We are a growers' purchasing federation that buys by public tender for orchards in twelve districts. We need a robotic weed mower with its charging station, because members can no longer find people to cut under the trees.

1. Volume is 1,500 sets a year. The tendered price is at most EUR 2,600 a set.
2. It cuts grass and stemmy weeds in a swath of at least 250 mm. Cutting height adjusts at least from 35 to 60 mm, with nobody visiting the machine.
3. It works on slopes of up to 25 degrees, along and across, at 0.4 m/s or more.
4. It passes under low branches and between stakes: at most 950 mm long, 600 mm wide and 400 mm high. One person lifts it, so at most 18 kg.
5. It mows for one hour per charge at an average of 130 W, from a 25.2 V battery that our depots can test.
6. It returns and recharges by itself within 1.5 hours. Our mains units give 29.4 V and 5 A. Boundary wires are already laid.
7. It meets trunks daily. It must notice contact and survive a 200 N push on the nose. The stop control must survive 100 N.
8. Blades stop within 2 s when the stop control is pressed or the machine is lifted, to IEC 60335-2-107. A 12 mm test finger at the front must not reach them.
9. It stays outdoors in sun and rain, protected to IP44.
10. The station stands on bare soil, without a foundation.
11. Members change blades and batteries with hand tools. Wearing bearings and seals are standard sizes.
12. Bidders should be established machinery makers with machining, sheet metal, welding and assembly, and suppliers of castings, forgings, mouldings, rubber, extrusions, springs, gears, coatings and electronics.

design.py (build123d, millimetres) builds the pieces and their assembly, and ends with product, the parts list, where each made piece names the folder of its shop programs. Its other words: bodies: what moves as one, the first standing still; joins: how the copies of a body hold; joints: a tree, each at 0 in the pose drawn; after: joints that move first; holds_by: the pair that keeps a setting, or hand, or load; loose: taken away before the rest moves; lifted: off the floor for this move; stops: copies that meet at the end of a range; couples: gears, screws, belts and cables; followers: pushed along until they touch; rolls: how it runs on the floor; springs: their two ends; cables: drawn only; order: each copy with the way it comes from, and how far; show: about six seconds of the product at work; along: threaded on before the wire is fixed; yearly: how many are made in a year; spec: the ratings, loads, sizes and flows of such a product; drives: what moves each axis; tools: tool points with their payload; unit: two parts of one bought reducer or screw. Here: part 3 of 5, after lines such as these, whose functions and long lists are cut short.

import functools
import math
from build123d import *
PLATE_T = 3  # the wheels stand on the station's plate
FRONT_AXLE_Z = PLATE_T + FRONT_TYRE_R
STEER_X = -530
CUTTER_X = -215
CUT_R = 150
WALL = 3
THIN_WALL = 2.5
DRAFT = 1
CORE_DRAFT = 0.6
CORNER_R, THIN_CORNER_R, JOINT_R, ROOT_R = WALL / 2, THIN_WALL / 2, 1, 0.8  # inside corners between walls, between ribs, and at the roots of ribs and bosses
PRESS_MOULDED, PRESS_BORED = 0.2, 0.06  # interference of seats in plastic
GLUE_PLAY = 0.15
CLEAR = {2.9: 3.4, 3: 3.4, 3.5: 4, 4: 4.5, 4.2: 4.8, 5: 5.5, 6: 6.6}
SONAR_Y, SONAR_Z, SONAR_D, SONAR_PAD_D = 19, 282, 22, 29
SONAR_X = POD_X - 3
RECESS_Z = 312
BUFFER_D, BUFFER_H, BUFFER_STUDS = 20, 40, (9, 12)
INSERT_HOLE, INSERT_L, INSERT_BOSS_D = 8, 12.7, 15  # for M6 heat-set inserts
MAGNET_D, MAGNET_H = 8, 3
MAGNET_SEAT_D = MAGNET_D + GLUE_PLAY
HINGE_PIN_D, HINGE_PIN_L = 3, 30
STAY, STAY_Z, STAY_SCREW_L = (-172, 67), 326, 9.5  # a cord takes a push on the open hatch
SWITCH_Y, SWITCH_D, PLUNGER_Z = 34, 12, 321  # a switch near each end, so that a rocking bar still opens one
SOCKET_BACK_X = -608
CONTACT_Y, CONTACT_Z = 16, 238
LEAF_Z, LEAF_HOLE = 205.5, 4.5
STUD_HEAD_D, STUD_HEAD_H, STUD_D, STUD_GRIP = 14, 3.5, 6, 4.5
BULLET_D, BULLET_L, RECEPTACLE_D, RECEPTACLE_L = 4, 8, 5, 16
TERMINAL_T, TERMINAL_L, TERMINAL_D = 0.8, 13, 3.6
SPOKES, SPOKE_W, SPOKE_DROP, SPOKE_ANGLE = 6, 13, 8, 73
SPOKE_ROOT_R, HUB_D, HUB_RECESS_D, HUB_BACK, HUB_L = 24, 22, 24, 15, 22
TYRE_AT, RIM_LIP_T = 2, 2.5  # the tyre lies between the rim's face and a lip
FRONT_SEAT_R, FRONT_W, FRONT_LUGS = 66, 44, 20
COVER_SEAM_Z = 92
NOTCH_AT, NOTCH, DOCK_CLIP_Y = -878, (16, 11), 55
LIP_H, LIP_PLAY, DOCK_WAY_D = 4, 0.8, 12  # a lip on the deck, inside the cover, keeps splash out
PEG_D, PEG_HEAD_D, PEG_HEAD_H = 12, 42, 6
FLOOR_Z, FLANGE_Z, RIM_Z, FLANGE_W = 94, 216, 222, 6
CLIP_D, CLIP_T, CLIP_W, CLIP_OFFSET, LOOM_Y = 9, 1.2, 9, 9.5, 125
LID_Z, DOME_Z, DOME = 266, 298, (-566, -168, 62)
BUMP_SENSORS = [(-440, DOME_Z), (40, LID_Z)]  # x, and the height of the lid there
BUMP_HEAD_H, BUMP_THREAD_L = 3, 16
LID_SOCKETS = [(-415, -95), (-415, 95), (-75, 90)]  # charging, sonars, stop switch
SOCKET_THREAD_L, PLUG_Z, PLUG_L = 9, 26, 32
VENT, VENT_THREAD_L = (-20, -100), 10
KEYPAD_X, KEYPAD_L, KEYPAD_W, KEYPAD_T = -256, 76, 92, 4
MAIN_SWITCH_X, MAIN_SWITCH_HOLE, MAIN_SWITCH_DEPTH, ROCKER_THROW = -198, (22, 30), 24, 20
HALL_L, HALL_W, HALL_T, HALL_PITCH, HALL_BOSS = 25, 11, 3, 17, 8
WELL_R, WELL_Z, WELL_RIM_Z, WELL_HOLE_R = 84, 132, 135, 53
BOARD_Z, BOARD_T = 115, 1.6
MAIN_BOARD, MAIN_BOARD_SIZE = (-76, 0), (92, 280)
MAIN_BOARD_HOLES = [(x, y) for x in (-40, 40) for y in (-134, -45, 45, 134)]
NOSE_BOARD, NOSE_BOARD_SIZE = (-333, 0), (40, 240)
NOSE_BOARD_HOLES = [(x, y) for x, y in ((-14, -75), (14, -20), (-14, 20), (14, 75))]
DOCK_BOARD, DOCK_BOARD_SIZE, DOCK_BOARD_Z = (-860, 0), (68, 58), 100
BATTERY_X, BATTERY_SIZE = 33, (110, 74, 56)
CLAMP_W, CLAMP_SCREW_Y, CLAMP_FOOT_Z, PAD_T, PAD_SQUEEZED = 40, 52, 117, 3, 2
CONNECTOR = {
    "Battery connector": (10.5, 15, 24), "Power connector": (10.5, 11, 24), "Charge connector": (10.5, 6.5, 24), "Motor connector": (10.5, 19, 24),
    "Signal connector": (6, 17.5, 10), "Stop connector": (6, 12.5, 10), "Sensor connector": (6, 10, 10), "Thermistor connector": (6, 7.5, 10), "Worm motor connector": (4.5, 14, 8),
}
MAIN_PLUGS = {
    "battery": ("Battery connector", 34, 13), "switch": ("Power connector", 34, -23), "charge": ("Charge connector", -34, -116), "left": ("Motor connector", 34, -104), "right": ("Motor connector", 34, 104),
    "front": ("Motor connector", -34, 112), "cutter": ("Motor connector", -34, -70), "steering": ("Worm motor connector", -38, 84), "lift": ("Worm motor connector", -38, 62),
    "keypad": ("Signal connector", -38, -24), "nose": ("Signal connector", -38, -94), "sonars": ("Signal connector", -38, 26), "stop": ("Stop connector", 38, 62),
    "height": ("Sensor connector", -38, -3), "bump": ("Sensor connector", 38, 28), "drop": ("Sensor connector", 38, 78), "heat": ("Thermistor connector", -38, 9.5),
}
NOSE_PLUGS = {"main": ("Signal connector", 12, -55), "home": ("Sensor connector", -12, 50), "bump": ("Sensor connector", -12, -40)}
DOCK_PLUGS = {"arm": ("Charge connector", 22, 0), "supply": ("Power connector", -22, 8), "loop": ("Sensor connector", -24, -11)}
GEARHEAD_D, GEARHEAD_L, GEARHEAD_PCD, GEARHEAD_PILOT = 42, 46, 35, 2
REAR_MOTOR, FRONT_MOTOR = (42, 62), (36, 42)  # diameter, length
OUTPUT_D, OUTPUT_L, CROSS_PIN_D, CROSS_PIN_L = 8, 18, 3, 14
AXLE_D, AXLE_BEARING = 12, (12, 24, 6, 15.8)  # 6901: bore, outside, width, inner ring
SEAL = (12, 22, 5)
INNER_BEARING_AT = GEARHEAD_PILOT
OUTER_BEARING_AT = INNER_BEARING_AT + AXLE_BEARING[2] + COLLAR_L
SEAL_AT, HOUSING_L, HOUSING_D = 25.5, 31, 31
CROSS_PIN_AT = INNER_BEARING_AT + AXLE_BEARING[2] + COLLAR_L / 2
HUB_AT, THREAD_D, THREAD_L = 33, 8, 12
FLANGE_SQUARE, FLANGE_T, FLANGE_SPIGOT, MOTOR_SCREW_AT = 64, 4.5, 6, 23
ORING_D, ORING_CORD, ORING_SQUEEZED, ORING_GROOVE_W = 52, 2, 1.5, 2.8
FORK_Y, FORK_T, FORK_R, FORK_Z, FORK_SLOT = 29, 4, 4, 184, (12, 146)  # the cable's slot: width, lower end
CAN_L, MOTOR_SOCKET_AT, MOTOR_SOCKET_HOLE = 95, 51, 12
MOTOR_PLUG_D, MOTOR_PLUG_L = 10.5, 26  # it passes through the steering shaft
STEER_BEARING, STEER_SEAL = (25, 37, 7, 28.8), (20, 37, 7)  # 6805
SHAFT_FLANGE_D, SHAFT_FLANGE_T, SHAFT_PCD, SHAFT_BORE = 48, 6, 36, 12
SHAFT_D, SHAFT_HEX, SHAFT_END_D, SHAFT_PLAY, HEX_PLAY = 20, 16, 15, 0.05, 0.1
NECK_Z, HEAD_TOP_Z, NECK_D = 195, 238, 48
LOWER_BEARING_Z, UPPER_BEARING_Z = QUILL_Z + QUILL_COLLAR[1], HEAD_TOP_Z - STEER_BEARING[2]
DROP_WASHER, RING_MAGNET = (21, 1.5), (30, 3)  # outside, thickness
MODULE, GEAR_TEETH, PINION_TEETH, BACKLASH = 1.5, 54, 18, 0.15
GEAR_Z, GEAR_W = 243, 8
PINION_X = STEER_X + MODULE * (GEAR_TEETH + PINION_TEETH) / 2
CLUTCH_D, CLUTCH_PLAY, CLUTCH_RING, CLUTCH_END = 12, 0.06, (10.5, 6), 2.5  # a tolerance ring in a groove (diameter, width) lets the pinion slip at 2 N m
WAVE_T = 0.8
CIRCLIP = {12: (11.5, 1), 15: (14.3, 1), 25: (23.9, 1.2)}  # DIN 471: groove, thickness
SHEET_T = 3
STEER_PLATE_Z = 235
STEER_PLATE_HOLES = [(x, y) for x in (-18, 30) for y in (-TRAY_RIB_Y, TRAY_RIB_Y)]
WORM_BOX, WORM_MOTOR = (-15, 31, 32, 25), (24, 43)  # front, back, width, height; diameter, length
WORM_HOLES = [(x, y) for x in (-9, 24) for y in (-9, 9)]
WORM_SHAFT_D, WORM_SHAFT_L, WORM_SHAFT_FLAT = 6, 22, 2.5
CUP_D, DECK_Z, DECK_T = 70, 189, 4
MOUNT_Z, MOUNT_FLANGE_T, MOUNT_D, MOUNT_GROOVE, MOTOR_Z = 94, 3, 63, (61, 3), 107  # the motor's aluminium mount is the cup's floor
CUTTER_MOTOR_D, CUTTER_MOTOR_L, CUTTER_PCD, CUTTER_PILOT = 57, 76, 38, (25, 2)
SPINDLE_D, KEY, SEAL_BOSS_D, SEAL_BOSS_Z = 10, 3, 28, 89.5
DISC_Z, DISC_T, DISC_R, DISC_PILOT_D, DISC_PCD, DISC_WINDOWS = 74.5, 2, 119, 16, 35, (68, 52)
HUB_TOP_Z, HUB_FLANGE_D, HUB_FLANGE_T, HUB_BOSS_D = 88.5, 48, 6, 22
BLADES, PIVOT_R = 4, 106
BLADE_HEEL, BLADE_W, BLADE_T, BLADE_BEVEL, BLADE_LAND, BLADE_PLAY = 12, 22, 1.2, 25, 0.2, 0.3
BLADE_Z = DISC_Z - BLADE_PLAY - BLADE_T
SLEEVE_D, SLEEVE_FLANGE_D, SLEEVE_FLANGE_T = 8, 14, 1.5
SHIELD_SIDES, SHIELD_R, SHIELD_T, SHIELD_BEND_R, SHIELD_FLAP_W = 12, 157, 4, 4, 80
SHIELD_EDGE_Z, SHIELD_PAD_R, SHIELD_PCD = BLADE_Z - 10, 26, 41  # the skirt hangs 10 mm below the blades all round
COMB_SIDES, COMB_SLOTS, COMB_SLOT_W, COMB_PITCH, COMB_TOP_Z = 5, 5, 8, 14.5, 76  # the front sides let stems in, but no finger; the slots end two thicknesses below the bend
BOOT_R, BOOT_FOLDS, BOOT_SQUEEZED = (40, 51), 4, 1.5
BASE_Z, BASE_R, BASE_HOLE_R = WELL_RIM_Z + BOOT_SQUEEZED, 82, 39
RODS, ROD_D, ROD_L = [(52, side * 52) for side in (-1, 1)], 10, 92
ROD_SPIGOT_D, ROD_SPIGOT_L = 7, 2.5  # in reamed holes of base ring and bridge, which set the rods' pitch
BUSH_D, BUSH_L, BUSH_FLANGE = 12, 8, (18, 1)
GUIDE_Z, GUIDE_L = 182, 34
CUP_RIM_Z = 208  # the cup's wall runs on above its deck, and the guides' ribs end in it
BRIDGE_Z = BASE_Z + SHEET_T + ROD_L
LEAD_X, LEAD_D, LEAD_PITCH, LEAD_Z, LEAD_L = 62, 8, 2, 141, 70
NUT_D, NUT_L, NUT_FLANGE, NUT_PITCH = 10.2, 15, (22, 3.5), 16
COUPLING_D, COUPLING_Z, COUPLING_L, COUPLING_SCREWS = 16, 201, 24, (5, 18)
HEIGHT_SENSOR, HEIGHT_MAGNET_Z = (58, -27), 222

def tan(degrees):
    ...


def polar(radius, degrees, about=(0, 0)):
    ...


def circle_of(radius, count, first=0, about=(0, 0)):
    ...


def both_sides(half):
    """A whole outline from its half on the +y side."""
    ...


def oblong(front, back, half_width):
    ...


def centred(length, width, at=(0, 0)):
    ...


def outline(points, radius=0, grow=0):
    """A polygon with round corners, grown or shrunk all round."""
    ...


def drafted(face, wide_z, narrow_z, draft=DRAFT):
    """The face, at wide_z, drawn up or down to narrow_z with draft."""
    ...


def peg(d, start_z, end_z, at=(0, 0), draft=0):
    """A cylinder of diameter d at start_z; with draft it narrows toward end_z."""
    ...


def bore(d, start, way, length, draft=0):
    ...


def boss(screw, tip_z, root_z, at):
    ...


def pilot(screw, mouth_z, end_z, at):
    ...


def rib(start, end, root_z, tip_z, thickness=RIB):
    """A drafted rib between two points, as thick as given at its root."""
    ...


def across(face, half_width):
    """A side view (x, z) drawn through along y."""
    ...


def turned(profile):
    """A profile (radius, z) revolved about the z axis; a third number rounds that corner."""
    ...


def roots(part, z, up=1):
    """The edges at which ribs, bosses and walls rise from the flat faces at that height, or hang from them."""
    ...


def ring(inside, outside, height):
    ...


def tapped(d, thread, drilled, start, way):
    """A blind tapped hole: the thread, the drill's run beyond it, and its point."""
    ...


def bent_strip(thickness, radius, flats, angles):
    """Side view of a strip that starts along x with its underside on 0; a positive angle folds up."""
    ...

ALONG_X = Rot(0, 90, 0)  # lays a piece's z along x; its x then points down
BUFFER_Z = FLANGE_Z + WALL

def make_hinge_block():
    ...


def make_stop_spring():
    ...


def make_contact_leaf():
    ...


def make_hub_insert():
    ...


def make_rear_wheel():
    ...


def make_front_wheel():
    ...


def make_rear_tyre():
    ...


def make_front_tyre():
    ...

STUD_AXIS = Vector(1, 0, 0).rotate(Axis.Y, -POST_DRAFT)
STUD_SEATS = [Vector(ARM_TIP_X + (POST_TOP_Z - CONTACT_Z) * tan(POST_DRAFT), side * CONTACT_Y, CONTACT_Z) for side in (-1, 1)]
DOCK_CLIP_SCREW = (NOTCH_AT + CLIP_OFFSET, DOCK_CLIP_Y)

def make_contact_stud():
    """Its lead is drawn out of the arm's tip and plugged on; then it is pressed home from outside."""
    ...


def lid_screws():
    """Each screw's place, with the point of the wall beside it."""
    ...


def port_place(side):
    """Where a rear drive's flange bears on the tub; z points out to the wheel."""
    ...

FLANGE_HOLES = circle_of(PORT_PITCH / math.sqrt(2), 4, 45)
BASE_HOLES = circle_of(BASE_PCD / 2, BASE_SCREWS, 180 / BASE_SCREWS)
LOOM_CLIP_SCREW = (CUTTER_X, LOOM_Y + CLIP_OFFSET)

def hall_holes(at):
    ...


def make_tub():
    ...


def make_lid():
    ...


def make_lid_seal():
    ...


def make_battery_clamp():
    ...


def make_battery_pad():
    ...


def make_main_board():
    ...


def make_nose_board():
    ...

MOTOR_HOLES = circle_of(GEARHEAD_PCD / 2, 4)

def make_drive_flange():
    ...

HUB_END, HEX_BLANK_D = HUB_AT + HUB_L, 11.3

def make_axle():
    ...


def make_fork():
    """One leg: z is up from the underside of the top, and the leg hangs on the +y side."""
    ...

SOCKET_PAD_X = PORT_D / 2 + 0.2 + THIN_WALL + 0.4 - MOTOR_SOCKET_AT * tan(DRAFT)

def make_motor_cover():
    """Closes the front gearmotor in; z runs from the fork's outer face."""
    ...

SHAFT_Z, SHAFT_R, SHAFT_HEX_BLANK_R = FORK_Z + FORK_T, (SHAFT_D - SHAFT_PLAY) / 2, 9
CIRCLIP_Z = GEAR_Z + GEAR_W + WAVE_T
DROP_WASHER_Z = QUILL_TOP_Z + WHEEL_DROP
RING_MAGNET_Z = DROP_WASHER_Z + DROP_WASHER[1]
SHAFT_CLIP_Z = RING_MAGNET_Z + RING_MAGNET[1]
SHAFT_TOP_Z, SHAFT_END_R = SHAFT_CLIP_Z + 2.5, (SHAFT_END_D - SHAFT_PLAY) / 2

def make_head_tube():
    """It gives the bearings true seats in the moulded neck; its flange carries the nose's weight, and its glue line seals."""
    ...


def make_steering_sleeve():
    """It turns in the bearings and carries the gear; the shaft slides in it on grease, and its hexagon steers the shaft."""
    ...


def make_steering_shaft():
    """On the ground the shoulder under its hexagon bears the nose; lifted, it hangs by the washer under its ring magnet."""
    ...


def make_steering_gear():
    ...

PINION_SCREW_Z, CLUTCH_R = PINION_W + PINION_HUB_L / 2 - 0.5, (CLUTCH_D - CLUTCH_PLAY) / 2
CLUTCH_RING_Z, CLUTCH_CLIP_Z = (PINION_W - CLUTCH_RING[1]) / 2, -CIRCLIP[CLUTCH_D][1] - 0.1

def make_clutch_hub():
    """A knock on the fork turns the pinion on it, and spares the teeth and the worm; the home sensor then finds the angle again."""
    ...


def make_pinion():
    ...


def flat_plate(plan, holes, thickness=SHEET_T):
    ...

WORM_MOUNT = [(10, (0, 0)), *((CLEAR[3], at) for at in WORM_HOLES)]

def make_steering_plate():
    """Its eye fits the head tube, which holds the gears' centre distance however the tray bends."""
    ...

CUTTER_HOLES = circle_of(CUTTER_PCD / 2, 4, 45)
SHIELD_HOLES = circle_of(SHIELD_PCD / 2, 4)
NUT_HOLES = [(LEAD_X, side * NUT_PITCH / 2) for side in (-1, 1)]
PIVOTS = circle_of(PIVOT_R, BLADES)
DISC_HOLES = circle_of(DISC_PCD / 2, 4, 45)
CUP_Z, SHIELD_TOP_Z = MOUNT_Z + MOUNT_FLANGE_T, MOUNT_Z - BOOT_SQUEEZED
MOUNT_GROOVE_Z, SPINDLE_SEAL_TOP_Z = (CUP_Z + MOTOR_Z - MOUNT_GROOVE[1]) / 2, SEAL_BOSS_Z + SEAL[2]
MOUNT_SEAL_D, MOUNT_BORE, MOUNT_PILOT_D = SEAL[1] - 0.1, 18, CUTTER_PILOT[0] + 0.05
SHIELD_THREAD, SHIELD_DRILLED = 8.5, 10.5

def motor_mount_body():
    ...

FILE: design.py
def make_motor_mount():
    """The motor is screwed to it metal to metal, and its 26 W of loss go through it into the shield: 1.2 K/W."""
    seal, pilot_z = MOUNT_SEAL_D / 2, MOTOR_Z - CUTTER_PILOT[1] - 0.5
    with BuildPart() as mount:
        add(motor_mount_body())
        add(turned([(0, SEAL_BOSS_Z), (seal + 0.4, SEAL_BOSS_Z), (seal, SEAL_BOSS_Z + 0.4), (seal, SPINDLE_SEAL_TOP_Z), (MOUNT_BORE / 2, SPINDLE_SEAL_TOP_Z), (MOUNT_BORE / 2, pilot_z),
                    (MOUNT_PILOT_D / 2, pilot_z), (MOUNT_PILOT_D / 2, MOTOR_Z - 0.4), (MOUNT_PILOT_D / 2 + 0.4, MOTOR_Z), (0, MOTOR_Z)]), mode=Mode.SUBTRACT)
        add([peg(CLEAR[4], SHIELD_TOP_Z, MOTOR_Z, at) for at in CUTTER_HOLES], mode=Mode.SUBTRACT)
        add([tapped(5, SHIELD_THREAD, SHIELD_DRILLED, (*at, SHIELD_TOP_Z), (0, 0, 1)) for at in SHIELD_HOLES], mode=Mode.SUBTRACT)
    return mount.part


def make_cutter_cup():
    deck_top, guide_top = DECK_Z + DECK_T, GUIDE_Z + GUIDE_L
    swell = 2 * (DECK_Z - CUP_Z) * tan(CORE_DRAFT)
    rim_bore = CUP_D + swell - 2 * WALL + 2 * (CUP_RIM_Z - deck_top) * tan(CORE_DRAFT)
    with BuildSketch(mode=Mode.PRIVATE) as deck:
        Circle(CUP_D / 2 + 6)
        add(outline(both_sides([(LEAD_X + 14, RODS[1][1] + 12), (RODS[1][0] - 8, RODS[1][1] + 12), (-10, CUP_D / 2 + 1)]), 10))
    with BuildPart() as cup:
        add(peg(CUP_D + swell, DECK_Z, CUP_Z, draft=CORE_DRAFT))
        add(drafted(deck.face(), DECK_Z, deck_top))
        add(peg(CUP_D + swell, deck_top, CUP_RIM_Z, draft=CORE_DRAFT))
        for x, y in RODS:
            add([peg(BUSH_D + 5.5, DECK_Z, GUIDE_Z, (x, y), DRAFT), peg(BUSH_D + 5.5, deck_top, guide_top, (x, y), CORE_DRAFT)])
            along = lambda r: polar(r, math.degrees(math.atan2(y, x)))
            add(rib(along(CUP_D / 2 - 1), along(math.hypot(x, y) - BUSH_D / 2 - 1), deck_top, CUP_RIM_Z, 2.8))
        add([boss(2.9, GUIDE_Z + 1, DECK_Z, at) for at in NUT_HOLES])
        add(peg(MAGNET_D + 4, HEIGHT_MAGNET_Z, deck_top, HEIGHT_SENSOR, -CORE_DRAFT))
        fillet(roots(cup, DECK_Z, -1) + roots(cup, deck_top), CORNER_R)
        add([peg(rim_bore, CUP_RIM_Z, MOTOR_Z, draft=CORE_DRAFT), motor_mount_body()], mode=Mode.SUBTRACT)
        r = (BUSH_D + GLUE_PLAY) / 2
        guide = turned([(0, GUIDE_Z), (r, GUIDE_Z), (r, GUIDE_Z + BUSH_L), (r - 0.4, GUIDE_Z + BUSH_L), (r - 0.2, guide_top - BUSH_L), (r, guide_top - BUSH_L), (r, guide_top), (0, guide_top)])
        add([Pos(at) * guide for at in RODS], mode=Mode.SUBTRACT)
        add([peg(NUT_D + 0.3, deck_top, GUIDE_Z, (LEAD_X, 0), CORE_DRAFT), *(pilot(2.9, deck_top, GUIDE_Z + 2.5, at) for at in NUT_HOLES)], mode=Mode.SUBTRACT)
        add([peg(MAGNET_SEAT_D, HEIGHT_MAGNET_Z, HEIGHT_MAGNET_Z - MAGNET_H, HEIGHT_SENSOR), peg(MAGNET_D - 1.5, HEIGHT_MAGNET_Z, deck_top, HEIGHT_SENSOR, CORE_DRAFT)], mode=Mode.SUBTRACT)
    return cup.part


def bellows_section():
    """Inside and outside. Its top flange lies under the base ring, its bottom flange between motor mount and shield."""
    (inner, outer), low, high = BOOT_R, MOUNT_Z + 2, WELL_RIM_Z - 2
    folds = [((inner, outer)[k % 2], low + (high - low) * k / (2 * BOOT_FOLDS)) for k in range(2 * BOOT_FOLDS + 1)]
    bottom, top = SHIELD_TOP_Z - 0.4, BASE_Z + 0.4
    inside = [(SHIELD_PAD_R + 1, bottom), (SHIELD_PAD_R + 1, MOUNT_Z), (inner - 2.5, MOUNT_Z), *((r - 2.5, z) for r, z in folds), (inner - 0.5, top)]
    outside = [(WELL_HOLE_R + 5, top), (WELL_HOLE_R + 5, WELL_RIM_Z), (inner + 2.5, WELL_RIM_Z), *((r + 1, z) for r, z in reversed(folds)), (inner + 1, bottom)]
    return inside, outside


def make_bellows():
    inside, outside = bellows_section()
    with BuildPart() as bellows:
        add(turned(inside + outside))
    return bellows.part


SHIELD_Z, SHIELD_FLAT_R = SHIELD_TOP_Z - SHIELD_T, SHIELD_R - SHIELD_BEND_R
SHIELD_ANGLES = [360 * k / SHIELD_SIDES for k in range(SHIELD_SIDES)]
COMB_ANGLES = [angle for angle in SHIELD_ANGLES if abs(angle - 180) < 180 * COMB_SIDES / SHIELD_SIDES]


def shield_top():
    """Four lobes pilot it on the mount; the gaps between them pass the motor's screws, which clock it."""
    with BuildSketch(mode=Mode.PRIVATE) as top:
        RegularPolygon(SHIELD_FLAT_R, SHIELD_SIDES, major_radius=False, rotation=180 / SHIELD_SIDES)
        Circle(SEAL_BOSS_D / 2 + 0.1, mode=Mode.SUBTRACT)
        for angle in (45, 135):
            SlotCenterToCenter(CUTTER_PCD, 8, angle, mode=Mode.SUBTRACT)
        with Locations(*SHIELD_HOLES):
            Circle(CLEAR[5] / 2, mode=Mode.SUBTRACT)
    return top.face()


def comb(depth):
    """Slots that run from an edge along y so far toward -x."""
    with BuildSketch(mode=Mode.PRIVATE) as slots:
        with GridLocations(0, COMB_PITCH, 1, COMB_SLOTS):
            SlotOverall(2 * depth, COMB_SLOT_W)
    return slots.sketch


def make_blade_shield():
    flap = Pos(SHIELD_FLAT_R - 1, 0, SHIELD_Z) * across(bent_strip(SHIELD_T, SHIELD_BEND_R, [1, SHIELD_Z - SHIELD_BEND_R - SHIELD_EDGE_Z], [-90]), SHIELD_FLAP_W / 2)
    slots = [Pos(SHIELD_R, 0, SHIELD_EDGE_Z) * ALONG_X * drafted(slot, -1, SHIELD_T + 1, 0) for slot in comb(COMB_TOP_Z - SHIELD_EDGE_Z).faces()]
    with BuildPart() as shield:
        add(drafted(shield_top(), SHIELD_Z, SHIELD_TOP_Z, 0))
        add([Rot(0, 0, angle) * flap for angle in SHIELD_ANGLES])
        add([Rot(0, 0, angle) * slot for angle in COMB_ANGLES for slot in slots], mode=Mode.SUBTRACT)
    return shield.part


def make_base_ring():
    with BuildSketch() as plan:
        Circle(BASE_R)
    return flat_plate(plan.face(), [(2 * BASE_HOLE_R, (0, 0)), *((CLEAR[4.2], at) for at in BASE_HOLES), *((ROD_SPIGOT_D, at) for at in RODS)])


BRIDGE_SENSOR_HOLES = hall_holes(HEIGHT_SENSOR)


def make_bridge():
    x, y = RODS[1]
    plan = outline(both_sides([(LEAD_X + WORM_BOX[1] + 2, WORM_BOX[2] / 2 + 1), (x + 12, y + 9), (x - 10, y + 9)]), 6)
    return flat_plate(plan, [*((d, (LEAD_X + u, v)) for d, (u, v) in WORM_MOUNT), *((ROD_SPIGOT_D, at) for at in RODS), *((3, at) for at in BRIDGE_SENSOR_HOLES)])


ROD_THREAD, ROD_DRILLED, ROD_SPIGOT_R = 13, 16, ROD_SPIGOT_D / 2 - 0.01
ROD_END = [(ROD_SPIGOT_R - 0.3, -ROD_SPIGOT_L), (ROD_SPIGOT_R, 0.3 - ROD_SPIGOT_L), (ROD_SPIGOT_R, 0), (ROD_D / 2 - 0.3, 0), (ROD_D / 2, 0.3)]  # radius, z from the shoulder


def make_guide_rod():
    with BuildPart() as rod:
        add(turned([(0, -ROD_SPIGOT_L), *ROD_END, *((r, ROD_L - z) for r, z in reversed(ROD_END)), (0, ROD_L + ROD_SPIGOT_L)]))
        add([tapped(5, ROD_THREAD, ROD_DRILLED, (0, 0, z - way * ROD_SPIGOT_L), (0, 0, way)) for z, way in ((0, 1), (ROD_L, -1))], mode=Mode.SUBTRACT)
    return rod.part


COUPLING_STEP = LEAD_Z + LEAD_L - COUPLING_Z


def make_coupling():
    r, low, high = COUPLING_D / 2, LEAD_D / 2 + 0.01, WORM_SHAFT_D / 2 + 0.01
    with BuildPart() as coupling:
        add(turned([(low + 0.3, 0), (r - 0.5, 0), (r, 0.5), (r, COUPLING_L - 0.5), (r - 0.5, COUPLING_L), (high, COUPLING_L), (high, COUPLING_STEP), (low, COUPLING_STEP), (low, 0.3)]))
        add([bore(4, (0, 0, z), (1, 0, 0), COUPLING_D) for z in COUPLING_SCREWS], mode=Mode.SUBTRACT)
    return coupling.part


HUB_FLANGE_Z = DISC_Z + DISC_T
HUB_PROFILE = [(DISC_PILOT_D / 2 - 0.1, DISC_Z), (DISC_PILOT_D / 2 - 0.1, HUB_FLANGE_Z), (HUB_FLANGE_D / 2, HUB_FLANGE_Z), (HUB_FLANGE_D / 2, HUB_FLANGE_Z + HUB_FLANGE_T), (HUB_BOSS_D / 2, HUB_FLANGE_Z + HUB_FLANGE_T), (HUB_BOSS_D / 2, HUB_TOP_Z - 0.5), (HUB_BOSS_D / 2 - 0.5, HUB_TOP_Z)]
KEYWAY_TO = SPINDLE_D / 2 + 1.4


def make_cutter_hub():
    r = SPINDLE_D / 2 + 0.01
    with BuildPart() as hub:
        add(turned([(r, DISC_Z), *HUB_PROFILE, (r + 0.3, HUB_TOP_Z), (r, HUB_TOP_Z - 0.3)]))
        add(drafted(outline(oblong(0, KEYWAY_TO, KEY / 2 + 0.01)), DISC_Z, HUB_TOP_Z, 0), mode=Mode.SUBTRACT)
        add([peg(5, HUB_FLANGE_Z, HUB_FLANGE_Z + HUB_FLANGE_T, at) for at in DISC_HOLES], mode=Mode.SUBTRACT)
    return hub.part


def make_cutter_disc():
    with BuildSketch() as plan:
        Circle(DISC_R)
    windows = [(DISC_WINDOWS[1], at) for at in circle_of(DISC_WINDOWS[0], BLADES, 180 / BLADES)]
    return flat_plate(plan.face(), [(DISC_PILOT_D + 0.1, (0, 0)), *windows, *((CLEAR[5], at) for at in DISC_HOLES + PIVOTS)], DISC_T)


BLADE_TIP, BLADE_CORNER, BLADE_HOLE = CUT_R - PIVOT_R, 1, SLEEVE_D + 0.3


def make_blade():
    """Ground on both edges, since the cutter reverses."""
    run = (BLADE_T - BLADE_LAND) / tan(BLADE_BEVEL)
    with BuildPart() as blade:
        add(drafted(outline(oblong(-BLADE_HEEL, BLADE_TIP, BLADE_W / 2), BLADE_CORNER), 0, BLADE_T, 0))
        with BuildSketch(Plane.YZ):
            Polygon(*((side * y, z) for side in (1, -1) for y, z in ((BLADE_W / 2, 0), (BLADE_W / 2, BLADE_LAND), (BLADE_W / 2 - run, BLADE_T))[::side]), align=None)
        extrude(amount=BLADE_TIP, both=True, mode=Mode.INTERSECT)
        add(peg(BLADE_HOLE, 0, BLADE_T), mode=Mode.SUBTRACT)
    return blade.part


SLEEVE_L = SLEEVE_FLANGE_T + BLADE_T + BLADE_PLAY


def make_pivot_sleeve():
    with BuildPart() as sleeve:
        add(turned([(2.6, 0), (SLEEVE_FLANGE_D / 2, 0), (SLEEVE_FLANGE_D / 2, SLEEVE_FLANGE_T), (SLEEVE_D / 2, SLEEVE_FLANGE_T), (SLEEVE_D / 2, SLEEVE_L), (2.6, SLEEVE_L)]))
    return sleeve.part


# ================================================================ bought units
def gearmotor(motor):
    """Planetary gearhead and brushless motor; the face is at z = 0."""
    d, length = motor
    with BuildPart() as unit:
        add([peg(GEARHEAD_D, 0, -GEARHEAD_L), peg(d - 1, -GEARHEAD_L, 6 - GEARHEAD_L - length), peg(d - 4, 6 - GEARHEAD_L - length, -GEARHEAD_L - length)])
        add(ring(AXLE_BEARING[3] + 4, AXLE_BEARING[1] - 0.1, GEARHEAD_PILOT))
        add([peg(OUTPUT_D + 0.06, 0, -20), *(peg(4, 0, -10, at) for at in MOTOR_HOLES)], mode=Mode.SUBTRACT)
    return unit.part


def flatted_shaft(d, flat, start, end):
    with BuildPart() as shaft:
        add(peg(d, start, end))
        add(drafted(outline(oblong(flat, d, d)), 3, end, 0), mode=Mode.SUBTRACT)
    return shaft.part


def make_rear_gearmotor():
    return gearmotor(REAR_MOTOR)


def make_front_gearmotor():
    return gearmotor(FRONT_MOTOR)


def make_gearmotor_shaft():
    with BuildPart() as shaft:
        add(peg(OUTPUT_D, -20, OUTPUT_L))
        add(bore(CROSS_PIN_D, (-OUTPUT_D, 0, CROSS_PIN_AT), (1, 0, 0), 2 * OUTPUT_D), mode=Mode.SUBTRACT)
    return shaft.part


def make_worm_gearmotor():
    front, back, width, height = WORM_BOX
    with BuildPart() as unit:
        add(drafted(outline(oblong(front, back, width / 2), 3), 0, -height, 0))
        add(bore(WORM_MOTOR[0], (back, 0, -height / 2), (1, 0, 0), WORM_MOTOR[1]))
        add([peg(WORM_SHAFT_D + 0.06, 0, -18), *(peg(3, 0, -7, at) for at in WORM_HOLES)], mode=Mode.SUBTRACT)
    return unit.part


def make_worm_shaft():
    return flatted_shaft(WORM_SHAFT_D, WORM_SHAFT_FLAT, -18, WORM_SHAFT_L)


def make_cutter_motor():
    """The face is at z = 0, and the shaft points down."""
    with BuildPart() as motor:
        add([peg(CUTTER_MOTOR_D, 0, CUTTER_MOTOR_L), peg(CUTTER_PILOT[0], 0, -CUTTER_PILOT[1])])
        chamfer(motor.faces().sort_by(Axis.Z)[-1].edges(), 3)
        add([peg(SEAL[0] + 0.06, -CUTTER_PILOT[1], 8), peg(30, 8, 60), peg(SEAL[0] + 0.06, 60, 68)], mode=Mode.SUBTRACT)
        add([peg(4, 0, 11, at) for at in CUTTER_HOLES], mode=Mode.SUBTRACT)
    return motor.part


SPINDLE_SHOULDER, SPINDLE_END = HUB_TOP_Z - MOTOR_Z, DISC_Z + 0.5 - MOTOR_Z


def make_cutter_rotor():
    with BuildPart() as rotor:
        add([peg(SEAL[0], SPINDLE_SHOULDER, 67.9), peg(29, 8.1, 59.9), peg(SPINDLE_D, SPINDLE_SHOULDER, SPINDLE_END)])
        add(drafted(outline(oblong(3, KEYWAY_TO - 0.2, KEY / 2)), SPINDLE_END + 1.5, SPINDLE_SHOULDER - 1.5, 0))
        add(peg(4, SPINDLE_END, SPINDLE_END + 12), mode=Mode.SUBTRACT)
    return rotor.part

def make_lead_screw():
    with BuildPart() as screw:
        add(peg(LEAD_D, 0, LEAD_L))
        add(drafted(outline(oblong(LEAD_D / 2 - 0.5, LEAD_D, LEAD_D)), LEAD_L - COUPLING_STEP + 1, LEAD_L, 0), mode=Mode.SUBTRACT)
    return screw.part


def make_lead_nut():
    with BuildPart() as nut:
        add([peg(NUT_FLANGE[0], 0, NUT_FLANGE[1]), peg(NUT_D, 0, NUT_FLANGE[1] - NUT_L)])
        add([peg(LEAD_D + 0.1, -NUT_L, NUT_L), *(peg(CLEAR[2.9], 0, NUT_FLANGE[1], at) for at in circle_of(NUT_PITCH / 2, 4))], mode=Mode.SUBTRACT)
    return nut.part


def make_guide_bush():
    """Its flange lies on z = 0 and its barrel goes down."""
    r = ROD_D / 2 + 0.04
    with BuildPart() as bush:
        add(turned([(r, -BUSH_L), (BUSH_D / 2, -BUSH_L), (BUSH_D / 2, 0), (BUSH_FLANGE[0] / 2, 0), (BUSH_FLANGE[0] / 2, BUSH_FLANGE[1]), (r, BUSH_FLANGE[1])]))
    return bush.part


def bearing_rings(bore_d, outside, width, inner):
    return ring(bore_d, inner, width), ring(inner + 0.1, outside, width)


def lip_seal(bore_d, outside, width):
    r, R = bore_d / 2, outside / 2
    with BuildPart() as seal:
        add(turned([(R, 0), (R, width), (r + 1, width), (r, 1.5), (r + 1.5, 1), (r + 2, width - 1.2), (R - 1.2, width - 1.2), (R - 1.2, 0)]))
    return seal.part


def o_ring(bore_d, cord):
    with BuildPart() as oring:
        Torus((bore_d + cord) / 2, cord / 2)
    return oring.part


def circlip(d):
    groove_d, thickness = CIRCLIP[d]
    with BuildPart() as clip:
        add(ring(groove_d, d + 5, thickness))
        add(drafted(outline(centred(d, 2, (d / 2, 0))), 0, thickness, 0), mode=Mode.SUBTRACT)
    return clip.part


def make_buffer():
    with BuildPart() as buffer:
        add(turned([(0, 0), (BUFFER_D / 2, 0), (BUFFER_D / 2, 2), (BUFFER_D / 2 - 3, BUFFER_H / 2), (BUFFER_D / 2, BUFFER_H - 2), (BUFFER_D / 2, BUFFER_H), (0, BUFFER_H)]))
        add([peg(6, BUFFER_H, BUFFER_H + BUFFER_STUDS[0]), peg(6, 0, -BUFFER_STUDS[1])])
    return buffer.part


def make_battery():
    with BuildPart() as pack:
        with BuildSketch():
            RectangleRounded(*BATTERY_SIZE[:2], 5)
        extrude(amount=BATTERY_SIZE[2])
        fillet(pack.faces().sort_by(Axis.Z)[-1].edges(), 3)
    return pack.part


def make_keypad():
    with BuildPart() as keypad:
        add([drafted(outline(centred(KEYPAD_L, KEYPAD_W), 6), 0, KEYPAD_T, 0), drafted(outline(centred(KEYPAD_L - 24, KEYPAD_W - 24), 5), 0, -10, 0)])
        with BuildSketch(Plane.XY.offset(KEYPAD_T)):
            with Locations((14, 0)), GridLocations(13, 19, 3, 4):
                RectangleRounded(10, 14, 2)
        extrude(amount=0.8)
        add(drafted(outline(centred(22, 68, (-21, 0)), 2), KEYPAD_T - 0.6, KEYPAD_T, 0), mode=Mode.SUBTRACT)
    return keypad.part


def make_main_switch():
    """A bezel with its gasket, and a body with a snap arm on each short side."""
    width, length = MAIN_SWITCH_HOLE
    with BuildPart() as switch:
        add([drafted(outline(centred(width + 3, length + 3), 1.5), 0, 2, 0), drafted(outline(centred(width - 0.3, length - 0.3)), 0, -MAIN_SWITCH_DEPTH, 0)])
        add(Rot(0, 0, 90) * across(outline([(side * x, z) for side in (1, -1) for x, z in ((length / 2 + 0.6, -WALL), (length / 2 - 0.15, -WALL - 8))[::side]]), 4))
        add(drafted(outline(centred(width - 3.8, length - 2)), 2, -8, 0), mode=Mode.SUBTRACT)
    return switch.part


def make_switch_rocker():
    """Drawn switched on; it rocks about x."""
    width, half = MAIN_SWITCH_HOLE[0] - 4, MAIN_SWITCH_HOLE[1] / 2 - 3
    with BuildPart() as rocker:
        with BuildSketch(Plane.YZ):
            Polygon((-half, -2), (half, -2), (half, 2.5), (0, 3), (1 - half, 7), align=None)
        extrude(amount=width / 2, both=True)
    return rocker.part


def make_bump_sensor():
    with BuildPart() as sensor:
        add([peg(12, 0, -BUMP_THREAD_L), drafted(outline(circle_of(9.8, 6)), 0, BUMP_HEAD_H, 0)])
    return sensor.part


def make_hall_sensor():
    return flat_plate(outline(centred(HALL_W, HALL_L), 2), [(3.2, at) for at in hall_holes((0, 0))], HALL_T)


SONAR_L = 20


def make_sonar():
    with BuildPart() as sonar:
        add(turned([(0, -SONAR_L), (SONAR_D / 2 - 0.5, -SONAR_L), (SONAR_D / 2 - 0.5, -11), (SONAR_D / 2 + 0.7, -6.7), (SONAR_D / 2, -6.7), (SONAR_D / 2, 0), (SONAR_PAD_D / 2, 0), (14, 1.2), (11.5, 2), (10, 2), (10, 1.3), (9, 1.3), (9, 2), (0, 2)]))
    return sonar.part


SWITCH_L = 20


def make_stop_switch():
    with BuildPart() as switch:
        add([peg(SWITCH_D + 4, 0, 2), peg(SWITCH_D, 0, -SWITCH_L)])
        add(peg(8.1, 2, -7), mode=Mode.SUBTRACT)
    return switch.part


def make_stop_plunger():
    with BuildPart() as plunger:
        add(peg(8, -3, PLUNGER_Z - RECESS_Z))
    return plunger.part


def connector(kind):
    """The socket on the board, with the keyed plug in it."""
    width, length, height = CONNECTOR[kind]
    with BuildPart() as pair:
        Box(width, length, 0.55 * height, align=(Align.CENTER, Align.CENTER, Align.MIN))
        Box(width - 1.2, length - 1.2, height, align=(Align.CENTER, Align.CENTER, Align.MIN))
        with Locations((width / 2, 0, 0.55 * height)):
            Box(2, 3.5, 0.5 * height)
    return pair.part


def make_shell_insert():
    with BuildPart() as insert:
        add(peg(INSERT_HOLE + PRESS_MOULDED, 0, -INSERT_L))
        add(peg(6, 0, -INSERT_L), mode=Mode.SUBTRACT)
    return insert.part


def make_motor_socket():
    """Its rubber body snaps into the cover's wall."""
    r, wall = MOTOR_SOCKET_HOLE / 2, THIN_WALL + 1
    with BuildPart() as socket:
        add(turned([(0, 5), (r, 5), (r, 1.8), (r + 2, 1.8), (r + 2, 0), (r, 0), (r, -wall), (r + 0.8, -wall), (r - 1, -wall - 2.5), (0, -wall - 2.5)]))
        add(peg(8, 5, -2), mode=Mode.SUBTRACT)
    return socket.part


def make_motor_plug():
    with BuildPart() as plug:
        add(turned([(0, -2), (4, -2), (4, 5), (MOTOR_PLUG_D / 2, 5), (MOTOR_PLUG_D / 2, MOTOR_PLUG_L - 8), (3.5, MOTOR_PLUG_L), (0, MOTOR_PLUG_L)]))
    return plug.part


def make_grommet():
    """Slit to each of its holes; the arm's two leads pass the deck in it."""
    r = DOCK_WAY_D / 2
    with BuildPart() as grommet:
        add(turned([(0, 1.8), (r + 1.8, 1.8), (r + 1.8, 0), (r, 0), (r, -WALL), (r + 1, -WALL), (r - 0.5, -WALL - 2), (0, -WALL - 2)]))
        add([peg(2.6, 2, -WALL - 2, (0, side * 2)) for side in (-1, 1)], mode=Mode.SUBTRACT)
    return grommet.part


NOTCH_LEADS, NOTCH_LEAD_Z = [(3, 5), (-3, 4)], CLIP_T + CLIP_D / 2  # x from the notch's middle, diameter


def make_notch_grommet():
    """Slit to each of its holes; the cover squeezes it on to the deck. Its origin lies under the wall's outer face."""
    (width, height), squeeze = NOTCH, 0.4
    with BuildPart() as grommet:
        add(drafted(outline(oblong(-width / 2 - squeeze, width / 2 + squeeze, 2.2)), 0, height + squeeze, 3).moved(Pos(0, -2.2, 0)))
        add(drafted(outline(centred(width - 6, 2, (0, -5))), 0, height + 2, 0))
        add([bore(d, (x, 1, NOTCH_LEAD_Z), (0, -1, 0), 8) for x, d in NOTCH_LEADS], mode=Mode.SUBTRACT)
    return grommet.part


def make_ground_peg():
    """Its head; the screw that goes on into the ground isn't drawn"""
    r = PEG_HEAD_D / 2
    with BuildPart() as head:
        add(turned([(0, -PLATE_T), (PEG_D / 2, -PLATE_T), (PEG_D / 2, 0), (r, 0), (r, 2), (r - 2, 4), (r - 5, 4), (r - 6, 3), (r - 10, PEG_HEAD_H), (0, PEG_HEAD_H)]))
        add(drafted(outline(circle_of(3.5, 6)), PEG_HEAD_H, 1, 0), mode=Mode.SUBTRACT)
    return head.part


def make_shaft_plug():
    """Slit along one side; it seals the front motor's cable in the steering shaft."""
    r = SHAFT_BORE / 2
    with BuildPart() as plug:
        add(turned([(2.5, 1.5), (r + 1.2, 1.5), (r + 1.2, 0), (r + 0.7, 0), (r + 0.7, -7), (r - 0.7, -10), (2.5, -10)]))
    return plug.part


def make_lid_socket():
    with BuildPart() as socket:
        add([peg(12, -SOCKET_THREAD_L, 15), drafted(outline(circle_of(9.8, 6)), 0, 3.5, 0)])
    return socket.part


def make_shell_plug():
    """Angled, with a coupling nut; its origin is the socket's, and its leads leave along x."""
    with BuildPart() as plug:
        add([peg(15, 7, 19), peg(13, 19, PLUG_Z + 6), bore(10.5, (0, 0, PLUG_Z), (1, 0, 0), PLUG_L, 2)])
        add(peg(12, 7, 15), mode=Mode.SUBTRACT)
    return plug.part


def make_cable_clip():
    """A P-clip, closed round its cables; they run along x beside the screw."""
    with BuildPart() as clip:
        add(drafted(outline(centred(CLIP_W, CLIP_OFFSET + 4, (0, 2 - CLIP_OFFSET / 2)), 1), 0, 2 * CLIP_T, 0))
        middle = (-CLIP_W / 2, -CLIP_OFFSET, CLIP_D / 2 + CLIP_T)
        add(bore(CLIP_D + 2 * CLIP_T - 0.2, middle, (1, 0, 0), CLIP_W))
        add([bore(CLIP_D, middle, (1, 0, 0), CLIP_W), peg(CLEAR[3.5], 0, 2 * CLIP_T)], mode=Mode.SUBTRACT)
    return clip.part


def ring_terminal(hole):
    """Its barrel lies along x."""
    with BuildPart() as terminal:
        add([peg(hole + 4, 0, TERMINAL_T), drafted(outline(oblong(0, 8, TERMINAL_D / 2 - 0.3)), 0, TERMINAL_T, 0)])
        add(bore(TERMINAL_D, (6, 0, TERMINAL_D / 2 + 0.1), (1, 0, 0), TERMINAL_L - 6))
        add(peg(hole, 0, TERMINAL_T), mode=Mode.SUBTRACT)
    return terminal.part


def make_stud_terminal():
    with BuildPart() as receptacle:
        add([peg(RECEPTACLE_D, 0, -BULLET_L - 1), peg(TERMINAL_D, -BULLET_L - 1, -RECEPTACLE_L)])
        add(peg(BULLET_D - 0.05, 0, -BULLET_L), mode=Mode.SUBTRACT)
    return receptacle.part


def make_vent():
    with BuildPart() as vent:
        add([peg(12, 0, -VENT_THREAD_L), drafted(outline(circle_of(9.2, 6)), 0, 3, 0), peg(15, 3, 6)])
        add(peg(7, -VENT_THREAD_L, 3), mode=Mode.SUBTRACT)
    return vent.part


# ================================================================ standard parts
HEADS = {"ISO4762": {3: (5.5, 3), 4: (7, 4), 5: (8.5, 5)}, "ISO7380": {3: (5.7, 1.65), 4: (7.6, 2.2), 5: (9.5, 2.75)}, "TAPPING": {2.9: (5.5, 2.4), 3.5: (6.6, 2.9), 4.2: (8, 3.5)}}
NUTS = {"ISO10511 M4": (4, 7, 5), "ISO7040 M5": (5, 8, 6.2), "ISO4032 M6": (6, 10, 5.2), "ISO7040 M8": (8, 13, 9.2), "ISO4035 M4": (4, 7, 2), "ISO4035 M12x1.5": (12, 18, 6), "ISO4035 M12x1": (12, 18, 6)}


@functools.cache
def screw(standard, d, length):
    head_d, head_h = HEADS[standard][d]
    point = 0.8 * d if standard == "TAPPING" else 0.12 * d
    crown = 0.1 * d if standard == "ISO4762" else 0.55 * head_h
    with BuildPart() as part:
        add(turned([(0, -length), (d / 2 - point / 2, -length), (d / 2, point - length), (d / 2, 0), (head_d / 2, 0), (head_d / 2, head_h - crown), (head_d / 2 - crown, head_h), (0, head_h)]))
        add(drafted(outline(circle_of(0.36 * d, 6)), head_h, 0.45 * head_h, 0), mode=Mode.SUBTRACT)
    return part.part


@functools.cache
def nut(name):
    d, across_flats, height = NUTS[name]
    with BuildPart() as part:
        with BuildSketch():
            RegularPolygon(across_flats / 2, 6, major_radius=False)
            Circle(d / 2, mode=Mode.SUBTRACT)
        extrude(amount=height)
    return part.part


def plain_pin(d, start, end):
    with BuildPart() as pin:
        add(peg(d, start, end))
    return pin.part


# ================================================================ places
UP, DOWN, AHEAD, BACK, LEFT, RIGHT = (0, 0, 1), (0, 0, -1), (-1, 0, 0), (1, 0, 0), (0, -1, 0), (0, 1, 0)
SIDES = (-1, 1)


def facing(at, way):
    """A place whose z points that way."""
    return Plane(at, x_dir=(-way[2] * way[0], 0, way[0] ** 2) if way[0] else BACK, z_dir=way).location


def spots(points, z, way=UP, about=(0, 0)):
    return [facing((about[0] + x, about[1] + y, z), way) for x, y in points]


DRIVES = [port_place(-1), port_place(1), facing((STEER_X, FORK_Y, FRONT_AXLE_Z), LEFT)]  # left, right, front
AXLES = [place * Rot(0, 0, SPOKE_ANGLE) for place in DRIVES]
WHEEL_AT, FRONT_WHEEL_AT = HUB_AT - HUB_BACK, FORK_Y - FRONT_W / 2
MOTOR_COVER = Plane((STEER_X, FORK_Y + FORK_T, FRONT_AXLE_Z), x_dir=UP, z_dir=RIGHT).location
MOTOR_SOCKET_Y, MOTOR_SOCKET_Z = FORK_Y + FORK_T + MOTOR_SOCKET_AT, FRONT_AXLE_Z + SOCKET_PAD_X
STEER, CUTTER = (STEER_X, 0), (CUTTER_X, 0)
PINION = Pos(PINION_X, 0, GEAR_Z - 0.5) * Rot(0, 0, 180 / PINION_TEETH)
LIFT_MOTOR = facing((CUTTER_X + LEAD_X, 0, BRIDGE_Z + SHEET_T), DOWN)
BLADE_PLACES = [Pos(CUTTER) * Rot(0, 0, 360 * k / BLADES) * Pos(PIVOT_R, 0, 0) for k in range(BLADES)]
SLEEVE_Z = DISC_Z - SLEEVE_L
BOARD_TOP_Z, BATTERY_TOP_Z = BOARD_Z + BOARD_T, FLOOR_Z + WALL + BATTERY_SIZE[2]
SONARS = [facing((SONAR_X, side * SONAR_Y, SONAR_Z), AHEAD) for side in SIDES]
SOCKET_WALL_X = SOCKET_BACK_X - THIN_WALL
LEAF_SCREWS = [facing((SOCKET_BACK_X, side * CONTACT_Y, LEAF_Z + LEAF_HOLE), BACK) for side in SIDES]
LEAF_TERMINALS = [place * Pos(0, 0, NUTS["ISO4035 M4"][2]) for place in LEAF_SCREWS]
STUDS = [facing(seat, tuple(STUD_AXIS)) for seat in STUD_SEATS]
STUD_TERMINALS = [place * Pos(0, 0, -STUD_GRIP) for place in STUDS]
STAY_ENDS = [facing((*STAY, z), way) * Rot(0, 0, 180) for z, way in ((RECESS_Z, UP), (STAY_Z, DOWN))]
CLIPS = [Pos(*LOOM_CLIP_SCREW, BOARD_Z), Pos(*DOCK_CLIP_SCREW, COVER_SEAM_Z) * Rot(0, 0, -90)]
BOARDS = [(MAIN_BOARD, BOARD_TOP_Z, MAIN_PLUGS), (NOSE_BOARD, BOARD_TOP_Z, NOSE_PLUGS), (DOCK_BOARD, DOCK_BOARD_Z + BOARD_T, DOCK_PLUGS)]
PLUGS = {kind: [(board, name, (middle[0] + x, middle[1] + y, z)) for board, (middle, z, plugs) in enumerate(BOARDS) for name, (k, x, y) in plugs.items() if k == kind] for kind in CONNECTOR}

if __name__ == "__main__":
    rear_wheel, rear_tyre, flange, axle = make_rear_wheel(), make_rear_tyre(), make_drive_flange(), make_axle()
    rear_gearmotor, gearmotor_shaft, worm_gearmotor, worm_shaft = make_rear_gearmotor(), make_gearmotor_shaft(), make_worm_gearmotor(), make_worm_shaft()
    axle_inner, axle_outer = bearing_rings(*AXLE_BEARING)
    steer_inner, steer_outer = bearing_rings(*STEER_BEARING)
    shaft_seal, oring, set_screw, magnet, hall = lip_seal(*SEAL), o_ring(ORING_D, ORING_CORD), plain_pin(4, 0, -5), plain_pin(MAGNET_D, 0, MAGNET_H), make_hall_sensor()
    rod, bush, blade, sleeve, buffer = make_guide_rod(), make_guide_bush(), make_blade(), make_pivot_sleeve(), make_buffer()
    lid_socket, shell_plug, clip, terminal, receptacle = make_lid_socket(), make_shell_plug(), make_cable_clip(), ring_terminal(4.3), make_stud_terminal()
    cross_pin, bonded_seal, spring_washer = plain_pin(CROSS_PIN_D + 0.2, -CROSS_PIN_L / 2, CROSS_PIN_L / 2), ring(4.5, 7, 1), ring(6.4, 14, 1.5)
    hub_insert, bump_sensor, stop_switch, stop_plunger, ground_peg = make_hub_insert(), make_bump_sensor(), make_stop_switch(), make_stop_plunger(), make_ground_peg()
    sonar, leaf, stud, hinge_block, spring = make_sonar(), make_contact_leaf(), make_contact_stud(), make_hinge_block(), make_stop_spring()
    wide_washer, insert, hinge_pin = ring(4.3, 12, 1), make_shell_insert(), plain_pin(HINGE_PIN_D, 0, HINGE_PIN_L)
    plug = {kind: connector(kind) for kind in CONNECTOR}
    assembly = Compound(children=[
        Location() * make_tub(),  # Tub-1
        Location() * make_lid(),  # Lid-1
        Pos(0, 0, (BUFFER_Z + RIM_Z) / 2) * make_lid_seal(),  # Lid seal-1
        *[place * screw("TAPPING", 4.2, 16) for place in spots([at for at, _ in lid_screws()], RIM_Z + WALL)],  # Lid screw
        Pos(KEYPAD_X, 0, DOME_Z) * make_keypad(),  # Keypad-1
        Pos(MAIN_SWITCH_X, 0, DOME_Z) * make_main_switch(),  # Main switch-1
        Pos(MAIN_SWITCH_X, 0, DOME_Z) * make_switch_rocker(),  # Switch rocker-1
        *[place * lid_socket for place in spots(LID_SOCKETS, LID_Z)],  # Lid socket
        *[place * shell_plug for place in spots(LID_SOCKETS, LID_Z)],  # Shell plug
        Pos(*VENT, LID_Z) * make_vent(),  # Vent-1
        *[Pos(x, 0, z) * bump_sensor for x, z in BUMP_SENSORS],  # Bump sensor
        *[place * nut("ISO4035 M12x1.5") for place in spots([*LID_SOCKETS, VENT], LID_Z - WALL, DOWN) + [facing((x, 0, z - WALL), DOWN) for x, z in BUMP_SENSORS]],  # Panel nut
        # wheel drives: left, right, front
        *[place * flange for place in DRIVES],  # Drive flange
        *[place * rear_gearmotor for place in DRIVES[:2]],  # Rear gearmotor
        *[place * gearmotor_shaft for place in AXLES[:2]],  # Rear gearmotor shaft
        DRIVES[2] * make_front_gearmotor(),  # Front gearmotor-1
        AXLES[2] * gearmotor_shaft,  # Front gearmotor shaft-1
        *[place * axle for place in AXLES],  # Axle
        *[place * Pos(0, 0, z) * axle_inner for place in AXLES for z in (INNER_BEARING_AT, OUTER_BEARING_AT)],  # Axle bearing inner
        *[place * Pos(0, 0, z) * axle_outer for place in DRIVES for z in (INNER_BEARING_AT, OUTER_BEARING_AT)],  # Axle bearing outer
        *[place * facing((0, 0, CROSS_PIN_AT), BACK) * cross_pin for place in AXLES],  # Axle pin
        *[place * Pos(0, 0, SEAL_AT) * shaft_seal for place in DRIVES],  # Axle seal
        *[place * Pos(0, 0, ORING_SQUEEZED / 2) * oring for place in (*DRIVES, MOTOR_COVER)],  # Flange O-ring
        *[place * spot * bonded_seal for place in DRIVES for spot in spots(MOTOR_HOLES, MOTOR_SCREW_AT)],  # Screw seal
        *[place * spot * screw("ISO4762", 4, 30) for place in DRIVES for spot in spots(MOTOR_HOLES, MOTOR_SCREW_AT + 1)],  # Gearmotor screw
        *[place * spot * screw("TAPPING", 4.2, 19) for place in DRIVES for spot in spots(FLANGE_HOLES, FLANGE_T)],  # Flange screw
        *[place * Pos(0, 0, WHEEL_AT) * rear_wheel for place in AXLES[:2]],  # Rear wheel
        *[place * Pos(0, 0, WHEEL_AT + TYRE_AT) * rear_tyre for place in AXLES[:2]],  # Rear tyre
        AXLES[2] * Pos(0, 0, FRONT_WHEEL_AT) * make_front_wheel(),  # Front wheel-1
        AXLES[2] * Pos(0, 0, FRONT_WHEEL_AT + TYRE_AT) * make_front_tyre(),  # Front tyre-1
        *[place * Pos(0, 0, HUB_AT) * hub_insert for place in AXLES],  # Hub insert
        *[place * Pos(0, 0, HUB_END) * ring(8.4, 16, 1.6) for place in AXLES],  # Wheel washer
        *[place * Pos(0, 0, HUB_END + 1.6) * nut("ISO7040 M8") for place in AXLES],  # Wheel nut
        # fork and steering
        Pos(STEER_X, 0, FORK_Z) * make_fork(),  # Fork-1
        MOTOR_COVER * make_motor_cover(),  # Motor cover-1
        Pos(STEER_X, MOTOR_SOCKET_Y, MOTOR_SOCKET_Z) * make_motor_socket(),  # Motor socket-1
        Pos(STEER_X, MOTOR_SOCKET_Y, MOTOR_SOCKET_Z) * make_motor_plug(),  # Motor plug-1
        Pos(STEER) * make_head_tube(),  # Head tube-1
        Pos(STEER) * make_steering_sleeve(),  # Steering sleeve-1
        Pos(STEER) * make_steering_shaft(),  # Steering shaft-1
        *[place * screw("ISO4762", 5, 10) for place in spots(circle_of(SHAFT_PCD / 2, 4, 45), FORK_Z, DOWN, STEER)],  # Fork screw
        *[Pos(*STEER, z) * steer_inner for z in (LOWER_BEARING_Z, UPPER_BEARING_Z)],  # Steering bearing inner
        *[Pos(*STEER, z) * steer_outer for z in (LOWER_BEARING_Z, UPPER_BEARING_Z)],  # Steering bearing outer
        facing((*STEER, NECK_Z + STEER_SEAL[2]), DOWN) * lip_seal(2 * SHAFT_R, *STEER_SEAL[1:]),  # Steering seal-1
        Pos(STEER) * make_steering_gear(),  # Steering gear-1
        Pos(*STEER, GEAR_Z + GEAR_W) * ring(STEER_BEARING[0] + 0.3, 31, WAVE_T),  # Wave washer-1
        Pos(*STEER, CIRCLIP_Z) * circlip(STEER_BEARING[0]),  # Circlip-1
        Pos(*STEER, DROP_WASHER_Z) * ring(SHAFT_END_D, *DROP_WASHER),  # Drop washer-1
        Pos(*STEER, RING_MAGNET_Z) * ring(SHAFT_END_D + 0.1, *RING_MAGNET),  # Ring magnet-1
        Pos(*STEER, SHAFT_CLIP_Z) * circlip(SHAFT_END_D),  # Shaft circlip-1
        Pos(*STEER, SHAFT_TOP_Z) * make_shaft_plug(),  # Shaft plug-1
        Pos(PINION_X, 0, STEER_PLATE_Z) * make_steering_plate(),  # Steering plate-1
        *[place * screw("TAPPING", 3.5, 13) for place in spots(STEER_PLATE_HOLES, STEER_PLATE_Z + SHEET_T, UP, (PINION_X, 0))],  # Steering plate screw
        Pos(PINION_X, 0, STEER_PLATE_Z) * worm_gearmotor,  # Steering motor-1
        Pos(PINION_X, 0, STEER_PLATE_Z) * Rot(0, 0, 180 / PINION_TEETH) * worm_shaft,  # Steering motor shaft-1
        PINION * make_clutch_hub(),  # Clutch hub-1
        PINION * Pos(0, 0, CLUTCH_RING_Z) * ring(CLUTCH_RING[0] - 0.08, CLUTCH_D + 0.08, CLUTCH_RING[1]),  # Clutch ring-1
        PINION * make_pinion(),  # Pinion-1
        PINION * Pos(0, 0, CLUTCH_CLIP_Z + 0.1) * circlip(CLUTCH_D),  # Pinion circlip-1
        PINION * facing((WORM_SHAFT_FLAT + 5, 0, PINION_SCREW_Z), BACK) * set_screw,  # Pinion set screw-1
        *[place * spot * screw("ISO7380", 3, 8) for place in (Pos(PINION_X, 0, STEER_PLATE_Z), LIFT_MOTOR) for spot in spots(WORM_HOLES, SHEET_T)],  # Worm motor screw
        # lift
        Pos(CUTTER) * make_bellows(),  # Bellows-1
        Pos(*CUTTER, BASE_Z) * make_base_ring(),  # Base ring-1
        *[place * screw("TAPPING", 4.2, 16) for place in spots(BASE_HOLES, BASE_Z + SHEET_T, UP, CUTTER)],  # Base ring screw
        *[place * rod for place in spots(RODS, BASE_Z + SHEET_T, UP, CUTTER)],  # Guide rod
        *[place * screw("ISO7380", 5, 12) for place in spots(RODS, BASE_Z, DOWN, CUTTER) + spots(RODS, BRIDGE_Z + SHEET_T, UP, CUTTER)],  # Rod screw
        Pos(*CUTTER, BRIDGE_Z) * make_bridge(),  # Bridge-1
        LIFT_MOTOR * worm_gearmotor,  # Lift motor-1
        LIFT_MOTOR * worm_shaft,  # Lift motor shaft-1
        Pos(CUTTER_X + LEAD_X, 0, COUPLING_Z) * make_coupling(),  # Coupling-1
        *[facing((CUTTER_X + LEAD_X + flat + 5, 0, COUPLING_Z + z), BACK) * set_screw for flat, z in zip((LEAD_D / 2 - 0.5, WORM_SHAFT_FLAT), COUPLING_SCREWS)],  # Coupling set screw
        Pos(CUTTER_X + LEAD_X, 0, LEAD_Z) * make_lead_screw(),  # Lead screw-1
        Pos(CUTTER_X + LEAD_X, 0, DECK_Z + DECK_T) * make_lead_nut(),  # Lead nut-1
        *[place * screw("TAPPING", 2.9, 9.5) for place in spots(NUT_HOLES, DECK_Z + DECK_T + NUT_FLANGE[1], UP, CUTTER)],  # Lead nut screw
        Pos(CUTTER) * make_cutter_cup(),  # Cutter cup-1
        *[place * bush for place in spots(RODS, GUIDE_Z, DOWN, CUTTER) + spots(RODS, GUIDE_Z + GUIDE_L, UP, CUTTER)],  # Guide bush
        # cutter
        Pos(CUTTER) * make_motor_mount(),  # Motor mount-1
        Pos(*CUTTER, MOTOR_Z) * make_cutter_motor(),  # Cutter motor-1
        Pos(*CUTTER, MOTOR_Z) * make_cutter_rotor(),  # Cutter rotor-1
        facing((*CUTTER, SPINDLE_SEAL_TOP_Z), DOWN) * shaft_seal,  # Spindle seal-1
        *[place * bonded_seal for place in spots(CUTTER_HOLES, SHIELD_TOP_Z, DOWN, CUTTER)],  # Screw seal
        *[place * screw("ISO4762", 4, 25) for place in spots(CUTTER_HOLES, SHIELD_TOP_Z - 1, DOWN, CUTTER)],  # Cutter motor screw
        Pos(CUTTER) * make_blade_shield(),  # Blade shield-1
        *[place * screw("ISO7380", 5, 12) for place in spots(SHIELD_HOLES, SHIELD_Z, DOWN, CUTTER)],  # Shield screw
        Pos(CUTTER) * make_cutter_hub(),  # Cutter hub-1
        facing((*CUTTER, DISC_Z), DOWN) * ring(4.1, 14, 1),  # Hub washer-1
        facing((*CUTTER, DISC_Z - 1), DOWN) * screw("ISO7380", 4, 10),  # Hub screw-1
        Pos(*CUTTER, DISC_Z) * make_cutter_disc(),  # Cutter disc-1
        *[place * screw("ISO7380", 5, 8) for place in spots(DISC_HOLES, DISC_Z, DOWN, CUTTER)],  # Disc screw
        *[place * Pos(0, 0, BLADE_Z) * blade for place in BLADE_PLACES],  # Blade
        *[place * sleeve for place in spots(PIVOTS, SLEEVE_Z, UP, CUTTER)],  # Pivot sleeve
        *[place * screw("ISO7380", 5, 12) for place in spots(PIVOTS, SLEEVE_Z, DOWN, CUTTER)],  # Pivot screw
        *[place * nut("ISO7040 M5") for place in spots(PIVOTS, DISC_Z + DISC_T, UP, CUTTER)],  # Pivot nut
        # electrics
        Pos(*MAIN_BOARD, BOARD_Z) * make_main_board(),  # Main board-1
        Pos(*NOSE_BOARD, BOARD_Z) * make_nose_board(),  # Nose board-1
        *[place * screw("TAPPING", 3.5, 13) for place in spots(MAIN_BOARD_HOLES, BOARD_TOP_Z, UP, MAIN_BOARD) + spots(NOSE_BOARD_HOLES, BOARD_TOP_Z, UP, NOSE_BOARD)],  # Board screw
        *[Pos(at) * plug["Battery connector"] for _, _, at in PLUGS["Battery connector"]],  # Battery connector
        *[Pos(at) * plug["Power connector"] for _, _, at in PLUGS["Power connector"]],  # Power connector
        *[Pos(at) * plug["Charge connector"] for _, _, at in PLUGS["Charge connector"]],  # Charge connector
        *[Pos(at) * plug["Motor connector"] for _, _, at in PLUGS["Motor connector"]],  # Motor connector
        *[Pos(at) * plug["Signal connector"] for _, _, at in PLUGS["Signal connector"]],  # Signal connector
        *[Pos(at) * plug["Stop connector"] for _, _, at in PLUGS["Stop connector"]],  # Stop connector
        *[Pos(at) * plug["Sensor connector"] for _, _, at in PLUGS["Sensor connector"]],  # Sensor connector
        *[Pos(at) * plug["Thermistor connector"] for _, _, at in PLUGS["Thermistor connector"]],  # Thermistor connector
        *[Pos(at) * plug["Worm motor connector"] for _, _, at in PLUGS["Worm motor connector"]],  # Worm motor connector
        Pos(BATTERY_X, 0, FLOOR_Z + WALL) * make_battery(),  # Battery-1
        Pos(BATTERY_X, 0, BATTERY_TOP_Z + PAD_SQUEEZED - PAD_T) * make_battery_pad(),  # Battery pad-1
        Pos(BATTERY_X, 0, 0) * make_battery_clamp(),  # Battery clamp-1
